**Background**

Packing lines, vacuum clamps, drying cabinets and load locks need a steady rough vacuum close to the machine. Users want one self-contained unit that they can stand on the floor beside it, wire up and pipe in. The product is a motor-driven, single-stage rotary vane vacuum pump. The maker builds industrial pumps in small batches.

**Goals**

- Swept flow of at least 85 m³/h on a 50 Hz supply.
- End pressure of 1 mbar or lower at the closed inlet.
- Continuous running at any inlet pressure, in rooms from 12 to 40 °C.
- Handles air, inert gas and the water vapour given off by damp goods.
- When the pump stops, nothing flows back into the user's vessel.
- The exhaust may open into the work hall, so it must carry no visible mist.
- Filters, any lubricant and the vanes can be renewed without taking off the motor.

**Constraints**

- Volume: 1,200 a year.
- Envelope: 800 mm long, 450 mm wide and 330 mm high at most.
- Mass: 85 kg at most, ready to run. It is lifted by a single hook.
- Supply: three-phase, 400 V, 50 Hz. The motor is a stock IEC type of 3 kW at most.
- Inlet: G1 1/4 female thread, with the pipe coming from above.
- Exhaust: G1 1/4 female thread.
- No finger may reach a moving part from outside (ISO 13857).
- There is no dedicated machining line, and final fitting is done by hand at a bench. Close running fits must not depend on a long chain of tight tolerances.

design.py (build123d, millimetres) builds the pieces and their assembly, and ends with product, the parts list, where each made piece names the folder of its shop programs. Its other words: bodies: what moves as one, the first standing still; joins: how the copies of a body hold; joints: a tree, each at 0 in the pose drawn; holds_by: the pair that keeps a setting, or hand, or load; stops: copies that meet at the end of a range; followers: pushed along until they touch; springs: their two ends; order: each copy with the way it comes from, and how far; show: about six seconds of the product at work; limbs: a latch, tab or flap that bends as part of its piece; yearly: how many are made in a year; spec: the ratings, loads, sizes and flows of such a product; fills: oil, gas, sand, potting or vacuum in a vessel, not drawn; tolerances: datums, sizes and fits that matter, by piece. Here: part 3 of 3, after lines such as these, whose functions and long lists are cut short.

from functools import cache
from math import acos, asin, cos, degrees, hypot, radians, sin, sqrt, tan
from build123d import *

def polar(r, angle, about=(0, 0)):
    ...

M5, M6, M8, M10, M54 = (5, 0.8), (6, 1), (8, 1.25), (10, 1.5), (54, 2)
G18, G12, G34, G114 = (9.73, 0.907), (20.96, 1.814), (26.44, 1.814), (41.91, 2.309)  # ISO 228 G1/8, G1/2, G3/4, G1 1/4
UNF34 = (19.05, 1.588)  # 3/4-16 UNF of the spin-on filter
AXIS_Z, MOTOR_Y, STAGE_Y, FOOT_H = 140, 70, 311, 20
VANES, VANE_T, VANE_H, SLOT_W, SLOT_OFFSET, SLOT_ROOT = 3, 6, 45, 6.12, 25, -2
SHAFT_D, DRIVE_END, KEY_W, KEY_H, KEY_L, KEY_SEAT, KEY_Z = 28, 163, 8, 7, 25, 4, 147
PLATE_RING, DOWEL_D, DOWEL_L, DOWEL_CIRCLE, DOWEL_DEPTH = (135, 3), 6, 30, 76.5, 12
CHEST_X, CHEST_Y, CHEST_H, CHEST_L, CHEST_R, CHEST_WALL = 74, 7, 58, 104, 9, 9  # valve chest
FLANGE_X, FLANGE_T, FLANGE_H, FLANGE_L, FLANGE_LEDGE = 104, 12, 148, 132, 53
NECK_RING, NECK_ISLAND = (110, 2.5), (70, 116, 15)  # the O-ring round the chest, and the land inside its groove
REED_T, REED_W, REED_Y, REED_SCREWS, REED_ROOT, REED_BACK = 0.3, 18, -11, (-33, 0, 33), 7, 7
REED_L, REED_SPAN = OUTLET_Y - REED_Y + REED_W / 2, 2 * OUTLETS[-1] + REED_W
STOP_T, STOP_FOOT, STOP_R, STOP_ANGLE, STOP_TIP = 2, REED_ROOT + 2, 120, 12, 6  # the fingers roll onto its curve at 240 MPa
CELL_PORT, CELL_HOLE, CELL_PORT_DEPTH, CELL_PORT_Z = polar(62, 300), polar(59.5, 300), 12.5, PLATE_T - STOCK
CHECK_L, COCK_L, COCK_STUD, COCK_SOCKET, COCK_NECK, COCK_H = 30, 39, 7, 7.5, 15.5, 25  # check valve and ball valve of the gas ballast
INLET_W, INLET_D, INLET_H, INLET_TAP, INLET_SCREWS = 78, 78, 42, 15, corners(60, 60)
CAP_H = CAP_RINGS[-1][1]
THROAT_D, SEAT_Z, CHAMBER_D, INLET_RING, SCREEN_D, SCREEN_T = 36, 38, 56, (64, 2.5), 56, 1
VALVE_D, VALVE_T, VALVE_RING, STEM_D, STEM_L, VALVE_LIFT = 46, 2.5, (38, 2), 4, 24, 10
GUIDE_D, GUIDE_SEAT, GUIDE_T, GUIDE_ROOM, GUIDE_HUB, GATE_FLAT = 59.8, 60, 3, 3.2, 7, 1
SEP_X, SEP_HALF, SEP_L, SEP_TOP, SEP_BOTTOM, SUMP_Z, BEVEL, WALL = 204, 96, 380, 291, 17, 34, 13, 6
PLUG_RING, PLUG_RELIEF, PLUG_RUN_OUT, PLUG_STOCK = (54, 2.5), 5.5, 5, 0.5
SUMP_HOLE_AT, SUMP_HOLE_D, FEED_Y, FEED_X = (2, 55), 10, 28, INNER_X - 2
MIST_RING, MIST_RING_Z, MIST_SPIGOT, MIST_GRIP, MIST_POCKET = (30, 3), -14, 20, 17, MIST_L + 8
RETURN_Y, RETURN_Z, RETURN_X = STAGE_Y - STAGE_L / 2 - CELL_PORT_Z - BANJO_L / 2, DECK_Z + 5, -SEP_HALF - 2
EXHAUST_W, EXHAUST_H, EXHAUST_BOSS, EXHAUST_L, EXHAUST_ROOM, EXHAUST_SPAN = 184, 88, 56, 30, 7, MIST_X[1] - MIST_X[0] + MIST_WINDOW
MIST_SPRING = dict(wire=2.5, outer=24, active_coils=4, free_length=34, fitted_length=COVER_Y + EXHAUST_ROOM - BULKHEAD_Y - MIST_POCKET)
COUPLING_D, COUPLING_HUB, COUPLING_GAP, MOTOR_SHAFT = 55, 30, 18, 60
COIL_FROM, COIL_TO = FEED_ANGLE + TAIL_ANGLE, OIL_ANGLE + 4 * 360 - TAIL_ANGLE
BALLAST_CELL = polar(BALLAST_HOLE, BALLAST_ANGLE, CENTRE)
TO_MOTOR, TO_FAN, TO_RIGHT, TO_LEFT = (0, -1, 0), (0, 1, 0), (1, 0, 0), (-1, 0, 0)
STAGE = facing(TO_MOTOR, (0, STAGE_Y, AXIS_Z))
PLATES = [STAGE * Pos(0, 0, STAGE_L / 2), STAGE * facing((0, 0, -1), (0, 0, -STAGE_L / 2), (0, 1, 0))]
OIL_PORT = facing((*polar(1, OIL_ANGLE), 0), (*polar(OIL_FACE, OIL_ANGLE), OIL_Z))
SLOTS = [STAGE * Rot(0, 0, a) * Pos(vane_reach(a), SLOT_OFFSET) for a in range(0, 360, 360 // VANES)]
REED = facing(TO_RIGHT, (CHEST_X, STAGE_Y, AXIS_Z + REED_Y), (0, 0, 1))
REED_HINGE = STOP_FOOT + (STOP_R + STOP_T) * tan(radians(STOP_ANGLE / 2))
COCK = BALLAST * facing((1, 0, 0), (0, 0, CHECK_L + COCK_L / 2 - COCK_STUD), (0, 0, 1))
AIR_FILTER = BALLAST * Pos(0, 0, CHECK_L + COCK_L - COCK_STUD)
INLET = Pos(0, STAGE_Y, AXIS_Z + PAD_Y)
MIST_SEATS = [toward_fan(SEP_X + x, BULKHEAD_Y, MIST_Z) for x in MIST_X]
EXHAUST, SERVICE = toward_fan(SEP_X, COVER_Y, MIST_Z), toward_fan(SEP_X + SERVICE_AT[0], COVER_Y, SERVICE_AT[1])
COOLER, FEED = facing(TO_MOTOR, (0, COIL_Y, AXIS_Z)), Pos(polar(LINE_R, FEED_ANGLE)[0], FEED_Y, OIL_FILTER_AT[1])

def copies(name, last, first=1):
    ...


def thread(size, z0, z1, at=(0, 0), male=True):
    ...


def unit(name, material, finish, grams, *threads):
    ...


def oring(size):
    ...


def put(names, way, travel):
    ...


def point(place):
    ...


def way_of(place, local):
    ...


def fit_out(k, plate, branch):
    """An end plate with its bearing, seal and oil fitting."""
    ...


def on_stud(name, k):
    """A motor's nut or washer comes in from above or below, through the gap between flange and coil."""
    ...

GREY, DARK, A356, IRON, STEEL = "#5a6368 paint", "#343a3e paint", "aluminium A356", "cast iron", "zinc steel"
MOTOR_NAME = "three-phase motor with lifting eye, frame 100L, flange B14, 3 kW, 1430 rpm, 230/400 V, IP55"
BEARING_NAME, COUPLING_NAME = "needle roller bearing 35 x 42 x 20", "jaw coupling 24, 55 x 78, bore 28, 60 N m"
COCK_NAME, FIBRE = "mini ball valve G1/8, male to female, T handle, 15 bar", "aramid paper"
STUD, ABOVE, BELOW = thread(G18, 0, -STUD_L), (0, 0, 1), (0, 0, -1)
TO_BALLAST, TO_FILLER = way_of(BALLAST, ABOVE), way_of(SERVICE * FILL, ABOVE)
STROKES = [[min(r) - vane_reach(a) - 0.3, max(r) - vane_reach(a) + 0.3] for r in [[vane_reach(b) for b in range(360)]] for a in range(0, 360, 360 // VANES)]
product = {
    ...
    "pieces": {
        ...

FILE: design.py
        "Motor cowl": unit(MOTOR_NAME, "mild steel", GREY, 630), "Motor shaft": unit(MOTOR_NAME, "steel C45", "steel", 1890),
        "Coupling hub": unit(COUPLING_NAME, "steel", "steel", 440, {"male": False, "d": 6, "pitch": 1, "from": [0, COUPLING_D / 2, (COUPLING_GAP + COUPLING_HUB) / 2], "to": [0, SHAFT_D / 2 + 3.3, (COUPLING_GAP + COUPLING_HUB) / 2]}),
        "Coupling spider": unit(COUPLING_NAME, "polyurethane rubber", "red", 20),
        "Bearing cup": unit(BEARING_NAME, "case-hardened sheet steel", "bright steel", 24), "Bearing needles": unit(BEARING_NAME, "bearing steel 100Cr6", "bright steel", 20),
        "Shaft seal": unit("rotary shaft seal 35 x 52 x 7, type A, FKM", "rubber FKM", "black rubber", 18),
        "Oil filter": unit("spin-on oil filter 76 x 79, 3/4-16 UNF, with gasket and bypass valve", "steel", "black paint", 300, thread(UNF34, 7, 15, male=False)),
        "Exhaust filter": unit("oil mist filter cartridge 70 x 279, glass fibre, 50 m3/h, with bypass valve 0.5 bar", "glass fibre", "white", 220),
        "Demister": unit("knitted wire demister pad 110 x 64 x 8", "stainless steel 304", "stainless steel", 20),
        "Screen": unit("woven wire screen disc 56", "stainless steel 304", "stainless steel", 5),
        "Oil cooler": unit("coiled finned-tube oil cooler with mounting bar, tube 8 x 1, fins 20, 2.3 m", "copper", "black paint", 1200),
        "Sight glass": unit("oil sight glass G3/4", "aluminium", "chrome", 30, thread(G34, 0, -11)),
        "Fill plug": unit("screw plug DIN910 G3/4", "steel", "blackened steel", 130, thread(G34, 0, -16)), "Drain plug": unit("screw plug DIN910 G1/2", "steel", STEEL, 70, thread(G12, 0, -14)),
        "Ballast check valve": unit("spring-loaded check valve G1/8 with seal, male to female, FKM poppet, opens at 0.1 bar", "stainless steel 303", "stainless steel", 30, STUD, thread(G18, CHECK_L, CHECK_L - COCK_SOCKET - 1, male=False)),
        "Ballast cock": unit(COCK_NAME, "brass", "nickel", 45, *[{"male": male, "d": G18[0], "pitch": G18[1], "from": [end, 0, 0], "to": [end + depth, 0, 0]}
                                                               for male, end, depth in ((True, -COCK_L / 2, COCK_STUD), (False, COCK_L / 2, -COCK_SOCKET))]),
        "Ballast handle": unit(COCK_NAME, "aluminium", "red", 6), "Ballast filter": unit("sintered air filter G1/8, 40 um", "sintered bronze", "bronze", 8, thread(G18, 0, -6)),
        "Gauge plug": unit("screw plug DIN908 G1/8", "steel", DARK, 7, STUD), "Gauge sealing ring": unit("flat sealing ring DIN 7603 10 x 14 x 1", "copper", "copper", 0.6),
        "Large sealing ring": unit("flat sealing ring DIN 7603 27 x 32 x 2", "copper", "copper", 4), "Small sealing ring": unit("flat sealing ring DIN 7603 21 x 26 x 1.5", "copper", "copper", 2),
        "Feed fitting": unit("cutting-ring stud fitting G1/8 with seal, tube 8", "steel", STEEL, 20, STUD), "Banjo": unit("cutting-ring banjo G1/8 with two seals, tube 4", "steel", STEEL, 25),
        "Return fitting": unit("hollow screw G1/8", "steel", STEEL, 18, STUD), "Return valve": unit("hollow screw G1/8 with 0.8 mm restrictor and check valve", "steel", STEEL, 20, STUD),
        "Tee": unit("adjustable cutting-ring branch tee G1/8 with seal, tube 8", "steel", STEEL, 45, STUD), "Elbow": unit("adjustable cutting-ring stud elbow G1/8 with seal, tube 8", "steel", STEEL, 35, STUD),
        "Union": unit("cutting-ring union elbow, tube 8", "steel", STEEL, 40), "Swivel elbow": unit("adjustable cutting-ring elbow with standpipe, tube 8", "steel", STEEL, 30),
        "Lifting eye": unit("eye bolt DIN580 M10, 230 kg", "steel", GREY, 110, thread(M10, 0, -17)),
        "Pressure switch": unit("adjustable diaphragm pressure switch G1/8 with seal, 0.1 to 1 bar", "steel", STEEL, 90, STUD),
        "Relief valve": unit("spring-loaded relief valve G3/4 with seal, set at 0.8 bar, 120 m3/h", "brass", "nickel", 250, thread(G34, 0, -14)),
        "Foot": unit("rubber foot with stud 30 x 20, M8 x 20, 50 kg", "rubber on a steel plate", "black rubber", 35, thread(M8, 0, 20)),
        "Key": unit("parallel key DIN6885 A 8 x 7 x 25", "steel C45", "steel", 10), "Fan washer": unit("large or penny washer M8, 30 x 1.5", "mild steel", STEEL, 8),
        **{name: unit("spring lock washer M8, DIN 127 B, 8.1 x 14.8 x 2", "spring steel", STEEL, 1.6) for name in ("Fan lock washer", "Motor lock washer")},
        "Reed lock washer": unit("spring lock washer M5, DIN 7980, 5.1 x 8.8 x 1.6", "spring steel", STEEL, 0.4),
        "Plate O-ring": oring(PLATE_RING), "Inlet O-ring": oring(INLET_RING), "Valve O-ring": oring(VALVE_RING), "Plug O-ring": oring(PLUG_RING), "Filter O-ring": oring(MIST_RING),
        "Neck O-ring": unit(f"O-ring {NECK_RING[0]} x {NECK_RING[1]}, FKM", "rubber FKM", "black rubber", 3),
        **{name: {"bought": size} for name, size in {
            "Dowel": "ISO2338 6x30", "Plate bolt": "ISO4017 M10x35", "Flange bolt": "ISO4017 M8x30", "Fan bolt": "ISO4017 M8x20", "Washer": "ISO7089 M8", "Foot nut": "ISO4032 M8",
            "Reed screw": "ISO4762 M5x10", "Housing screw": "ISO4762 M8x25", "Motor stud": "ROD M8x35", "Motor nut": "ISO4032 M8", "Hood screw": "ISO4762 M8x16", "Set screw": "ISO4026 M6x10",
            "Grille screw": "TAPPING 4.2x13"}.items()},
        **{name: {"bought": f"ISO4762 M6x{length}", "finish": GREY} for name, length in (("Inlet screw", 75), ("Exhaust screw", 25), ("Service screw", 30))}},
    "bodies": {
        "frame": ["Cylinder-1"],
        "rotor": ["Rotor-1", *copies("Sleeve", 2), *copies("Bearing needles", 2), "Key-1", *copies("Coupling hub", 2), "Coupling spider-1", *copies("Set screw", 2),
                  "Motor shaft-1", "Fan-1", "Fan washer-1", "Fan lock washer-1", "Fan bolt-1"],
        **{f"vane {k}": [f"Vane-{k}"] for k in range(1, VANES + 1)},
        "check valve": ["Valve plate-1", "Valve O-ring-1"],
        "ballast handle": ["Ballast handle-1"]},
    "joins": [
        *[[f"Sleeve-{k}", "Rotor-1", "press"] for k in (1, 2)],
        *[[f"{part}-{k}", plate, "press"] for part in ("Bearing cup", "Shaft seal") for k, plate in ((1, "Drive plate-1"), (2, "Fan plate-1"))],
        *[[pin, "Cylinder-1", "press"] for pin in copies("Dowel", 4)], *[[spring, "Exhaust cover-1", "press"] for spring in copies("Filter spring", 2)],
        ["Valve guide-1", "Cylinder-1", "rests"],  # captive under the inlet housing's shoulder
        ["Ballast cock-1", "Ballast check valve-1", "glue"],  # thread sealant
        # Thread locker, on what turns or shakes
        *[[screw, work, "glue"] for work, screws in {"Rotor-1": ["Fan bolt-1"], "Coupling hub-1": ["Set screw-1"], "Coupling hub-2": ["Set screw-2"],
                                                     "Cylinder-1": copies("Reed screw", 3), "Fan plate-1": copies("Hood screw", 4)}.items() for screw in screws],
        *[[line, end, "crimp"] for line, ends in {"Feed tube-1": ("Feed fitting-1", "Union-1"), "Oil cooler-1": ("Union-1", "Swivel elbow-1"), "Swivel elbow-1": ("Tee-1",),
                                                  "Link tube-1": ("Tee-1", "Elbow-1"), "Return tube-1": copies("Banjo", 2)}.items() for end in ends]],
    "joints": [
        {"name": "shaft", "type": "hinge", "on": "frame", "moves": "rotor", "at": point(STAGE), "axis": list(TO_MOTOR)},
        *[{"name": f"vane {k + 1}", "type": "slide", "on": "rotor", "moves": f"vane {k + 1}", "at": point(at), "axis": way_of(at, (1, 0, 0)), "range": STROKES[k]} for k, at in enumerate(SLOTS)],
        {"name": "check valve", "type": "slide", "on": "frame", "moves": "check valve", "at": point(INLET), "axis": list(BELOW), "range": [0, VALVE_LIFT], "holds_by": "load"},
        {"name": "ballast", "type": "hinge", "on": "frame", "moves": "ballast handle", "at": point(COCK), "axis": way_of(COCK, BELOW), "range": [0, 90], "holds_by": ["Ballast handle-1", "Ballast cock-1"]}],
    "followers": [{"joint": f"vane {k}", "between": [f"Vane-{k}", "Cylinder-1"], "toward": 1} for k in range(1, VANES + 1)],
    "limbs": [{"name": "reeds", "of": "Reed-1", "box": [[REED_HINGE, -REED_SPAN, -1], [REED_L + 1, REED_SPAN, 1]], "at": point(REED * Pos(REED_HINGE, 0, REED_T)), "axis": way_of(REED, (0, -1, 0)), "range": [0, STOP_ANGLE]}],
    "stops": [{"joint": "check valve", "at": 0, "between": ["Valve plate-1", "Inlet housing-1"]}, {"joint": "check valve", "at": VALVE_LIFT, "between": ["Valve plate-1", "Valve guide-1"]},
              {"joint": "reeds", "at": STOP_ANGLE, "between": ["reeds", "Reed stop-1"]}],
    "springs": [{"copy": "Valve spring-1", "from": ["frame", point(INLET * Pos(0, 0, GUIDE_T))], "to": ["check valve", point(INLET * Pos(0, 0, SEAT_Z - VALVE_T))]},
                *[{"copy": f"Filter spring-{k + 1}", "from": ["frame", point(at * Pos(0, 0, MIST_POCKET))], "to": ["frame", point(at * Pos(0, 0, MIST_POCKET + MIST_SPRING["fitted_length"]))]}
                  for k, at in enumerate(MIST_SEATS)]],
    "order": [
        {"put": ["Cylinder-1"]},
        put("Reed-1", TO_RIGHT, 35), put("Reed stop-1", TO_RIGHT, 35), put(copies("Reed lock washer", 3), TO_RIGHT, 35), put(copies("Reed screw", 3), TO_RIGHT, 45),
        fit_out(1, "Drive plate", "Tee-1"), put("@Drive plate", TO_MOTOR, 20), put(copies("Plate bolt", 4), TO_MOTOR, 40),
        {"group": "rotor", "steps": [{"put": ["Rotor-1"]}, put("Sleeve-1", TO_MOTOR, 85), put("Sleeve-2", TO_FAN, 70)]},
        put("@rotor", TO_FAN, 270), put(copies("Vane", VANES), TO_FAN, 240), put("Link tube-1", TO_FAN, 200),
        fit_out(2, "Fan plate", "Elbow-1"), put("@Fan plate", TO_FAN, 75), put(copies("Plate bolt", 8, 5), TO_FAN, 40),  # all eight are tightened once the gap is set
        put(copies("Dowel", 2), TO_MOTOR, 32), put(copies("Dowel", 4, 3), TO_FAN, 32),
        put("Ballast check valve-1", TO_BALLAST, 12), put(["Ballast cock-1", "Ballast handle-1"], TO_BALLAST, 12), put("Ballast filter-1", TO_BALLAST, 10),
        {"group": "return line", "steps": [{"put": ["Return tube-1"]}, put("Banjo-1", TO_LEFT, 12), put("Banjo-2", ABOVE, 12)]}, put("@return line", TO_MOTOR, 20), put("Return valve-1", TO_MOTOR, 30),
        put("Valve guide-1", ABOVE, 5), put("Valve spring-1", ABOVE, 20), put("Valve plate-1", ABOVE, 28), put("Valve O-ring-1", ABOVE, 5),
        {"group": "inlet", "steps": [{"put": ["Inlet housing-1"]}, put("Inlet O-ring-1", BELOW, 5), put("Gauge sealing ring-1", TO_RIGHT, 5), put("Gauge plug-1", TO_RIGHT, 12)]},
        put("@inlet", ABOVE, 40), put(["Inlet O-ring-2", "Screen-1"], ABOVE, 5), put("Inlet flange-1", ABOVE, 10),
        put(copies("Inlet screw", 4), ABOVE, 80),
        put("Key-1", ABOVE, 8), put("Coupling hub-1", TO_MOTOR, 35), put("Set screw-1", ABOVE, 12), put("Coupling spider-1", TO_MOTOR, 20),
        {"group": "cooler", "steps": [{"put": ["Oil cooler-1"]}, put("Union-1", way_of(COOLER, (*polar(1, COIL_FROM - 90), 0)), 12), put("Swivel elbow-1", way_of(COOLER, (*polar(1, COIL_TO + 90), 0)), 12)]},
        put("@cooler", TO_MOTOR, 80), put("Coupling housing-1", TO_MOTOR, 130), put(copies("Housing screw", 4), TO_MOTOR, 145),
        {"group": "motor", "steps": [{"put": ["Motor housing-1", "Motor cowl-1", "Motor shaft-1"]}, put("Coupling hub-2", TO_FAN, 35), put("Set screw-2", ABOVE, 12), put(copies("Motor stud", 4), TO_FAN, 15)]},
        put("Feed tube-1", TO_MOTOR, 15), put("@motor", TO_MOTOR, 90),
        *[on_stud(name, k) for k in range(1, 5) for name in ("Motor lock washer", "Motor nut")],
        {"group": "separator", "steps": [
            {"put": ["Separator-1"]}, put(copies("Plug O-ring", 2), TO_MOTOR, 10), put(copies("Core plug", 2), TO_MOTOR, 25),
            *[step for k in (1, 2) for step in ({"group": f"filter {k}", "steps": [{"put": [f"Exhaust filter-{k}"]}, put(f"Filter O-ring-{k}", TO_MOTOR, 10)]}, put(f"@filter {k}", TO_FAN, 290))],
            {"group": "exhaust cover", "steps": [{"put": ["Exhaust cover-1"]}, put(copies("Filter spring", 2), TO_MOTOR, 10)]},
            put(["Exhaust gasket-1", "Service gasket-1"], TO_FAN, 12), put("@exhaust cover", TO_FAN, 20), put("Service cover-1", TO_FAN, 12),
            put(copies("Exhaust screw", 6) + copies("Service screw", 4), TO_FAN, 40), put(["Large sealing ring-1", "Small sealing ring-1"], TO_FAN, 5), put(["Sight glass-1", "Drain plug-1"], TO_FAN, 16),
            put("Large sealing ring-2", TO_FILLER, 5), put("Fill plug-1", TO_FILLER, 20),
            put(["Feed fitting-1", "Lifting eye-1", "Pressure switch-1", "Demister-1"], TO_LEFT, 20), put(["Filter nipple-1", "Relief valve-1"], TO_MOTOR, 16),
            put("Foot-3", BELOW, 22), put("Washer-9", ABOVE, 12), put("Foot nut-1", ABOVE, 12)]},
        put("Neck O-ring-1", TO_RIGHT, 5), put("@separator", TO_RIGHT, 90), put(copies("Washer", 4), TO_LEFT, 5), put(copies("Flange bolt", 4), TO_LEFT, 31), put("Return fitting-1", TO_LEFT, 30),
        put("Fan hood-1", TO_FAN, 40), put(copies("Washer", 8, 5), TO_FAN, 50), put(copies("Hood screw", 4), TO_FAN, 65),
        put("Fan-1", TO_FAN, 50), put("Fan washer-1", TO_FAN, 20), put("Fan lock washer-1", TO_FAN, 20), put("Fan bolt-1", TO_FAN, 35), put("Grille-1", TO_FAN, 5), put(copies("Grille screw", 3), TO_FAN, 15),
        put(copies("Foot", 2), BELOW, 22), put("Oil filter-1", TO_MOTOR, 20)],
    "show": [{"move": {"check valve": VALVE_LIFT, "shaft": 90}, "seconds": 1}, {"move": {"shaft": 1350, "reeds": STOP_ANGLE, "ballast": 90}, "seconds": 4, "steady": True},
             {"move": {"check valve": 0, "reeds": 0, "ballast": 0, "shaft": 1440}, "seconds": 1}],
    "tolerances": {"together": [["Cylinder", "Drive plate"], ["Cylinder", "Fan plate"]]},  # the dowel holes, once the radial gap is set
    "fills": [{"in": "Separator-1", "of": "mineral oil", "litres": 2.5}],
    "spec": {
        "size": [410, 720, 295], "grams": 75500, "volts": 400, "watts": 3000, "rpm": 1430, "mbar": 0.5, "bar": 0.5, "range_c": [12, 84],
        "vacuum": ["Inlet flange-1", "Inlet housing-1", "Cylinder-1", "Drive plate-1", "Fan plate-1"],
        "wetted": ["Cylinder-1", "Rotor-1", *copies("Vane", VANES), "Separator-1"], "meets": ["air", "water vapour", "mineral oil"],
        "mates": [["Inlet flange-1", "G1 1/4"], ["Exhaust cover-1", "G1 1/4"]],
        "flows": [{"of": "air", "in": point(INLET * Pos(0, 0, INLET_H + CAP_H - 4)), "out": point(INLET * Pos(0, 0, -12)), "open": {"check valve": VALVE_LIFT}, "shut": {"check valve": 0}},
                  {"of": "air", "bar": 0.5, "in": [FLANGE_X - 10, STAGE_Y, AXIS_Z + CHEST_Y], "out": point(EXHAUST * Pos(0, 0, EXHAUST_L - 4))},
                  {"of": "air", "in": point(AIR_FILTER), "out": point(PLATES[1] * Pos(*BALLAST_CELL, 2)), "open": {"ballast": 0}, "shut": {"ballast": 90}},
                  {"of": "mineral oil", "bar": 0.5, "in": [SEP_X + SUMP_HOLE_AT[0], 2, SUMP_HOLE_AT[1]], "out": point(PLATES[0] * OIL_PORT * Pos(0, 0, -40))},
                  {"of": "mineral oil", "bar": 0.5, "in": [SEP_X + RETURN_X + 16, RETURN_Y, RETURN_Z], "out": point(PLATES[0] * Pos(*CELL_HOLE, 2))}],
        "loads": [{"joint": "shaft", "newton_metres": 20}, {"in": "Separator-1", "bar": 0.9}, {"on": "Lifting eye-1", "newtons": 740, "way": list(ABOVE)}]}}
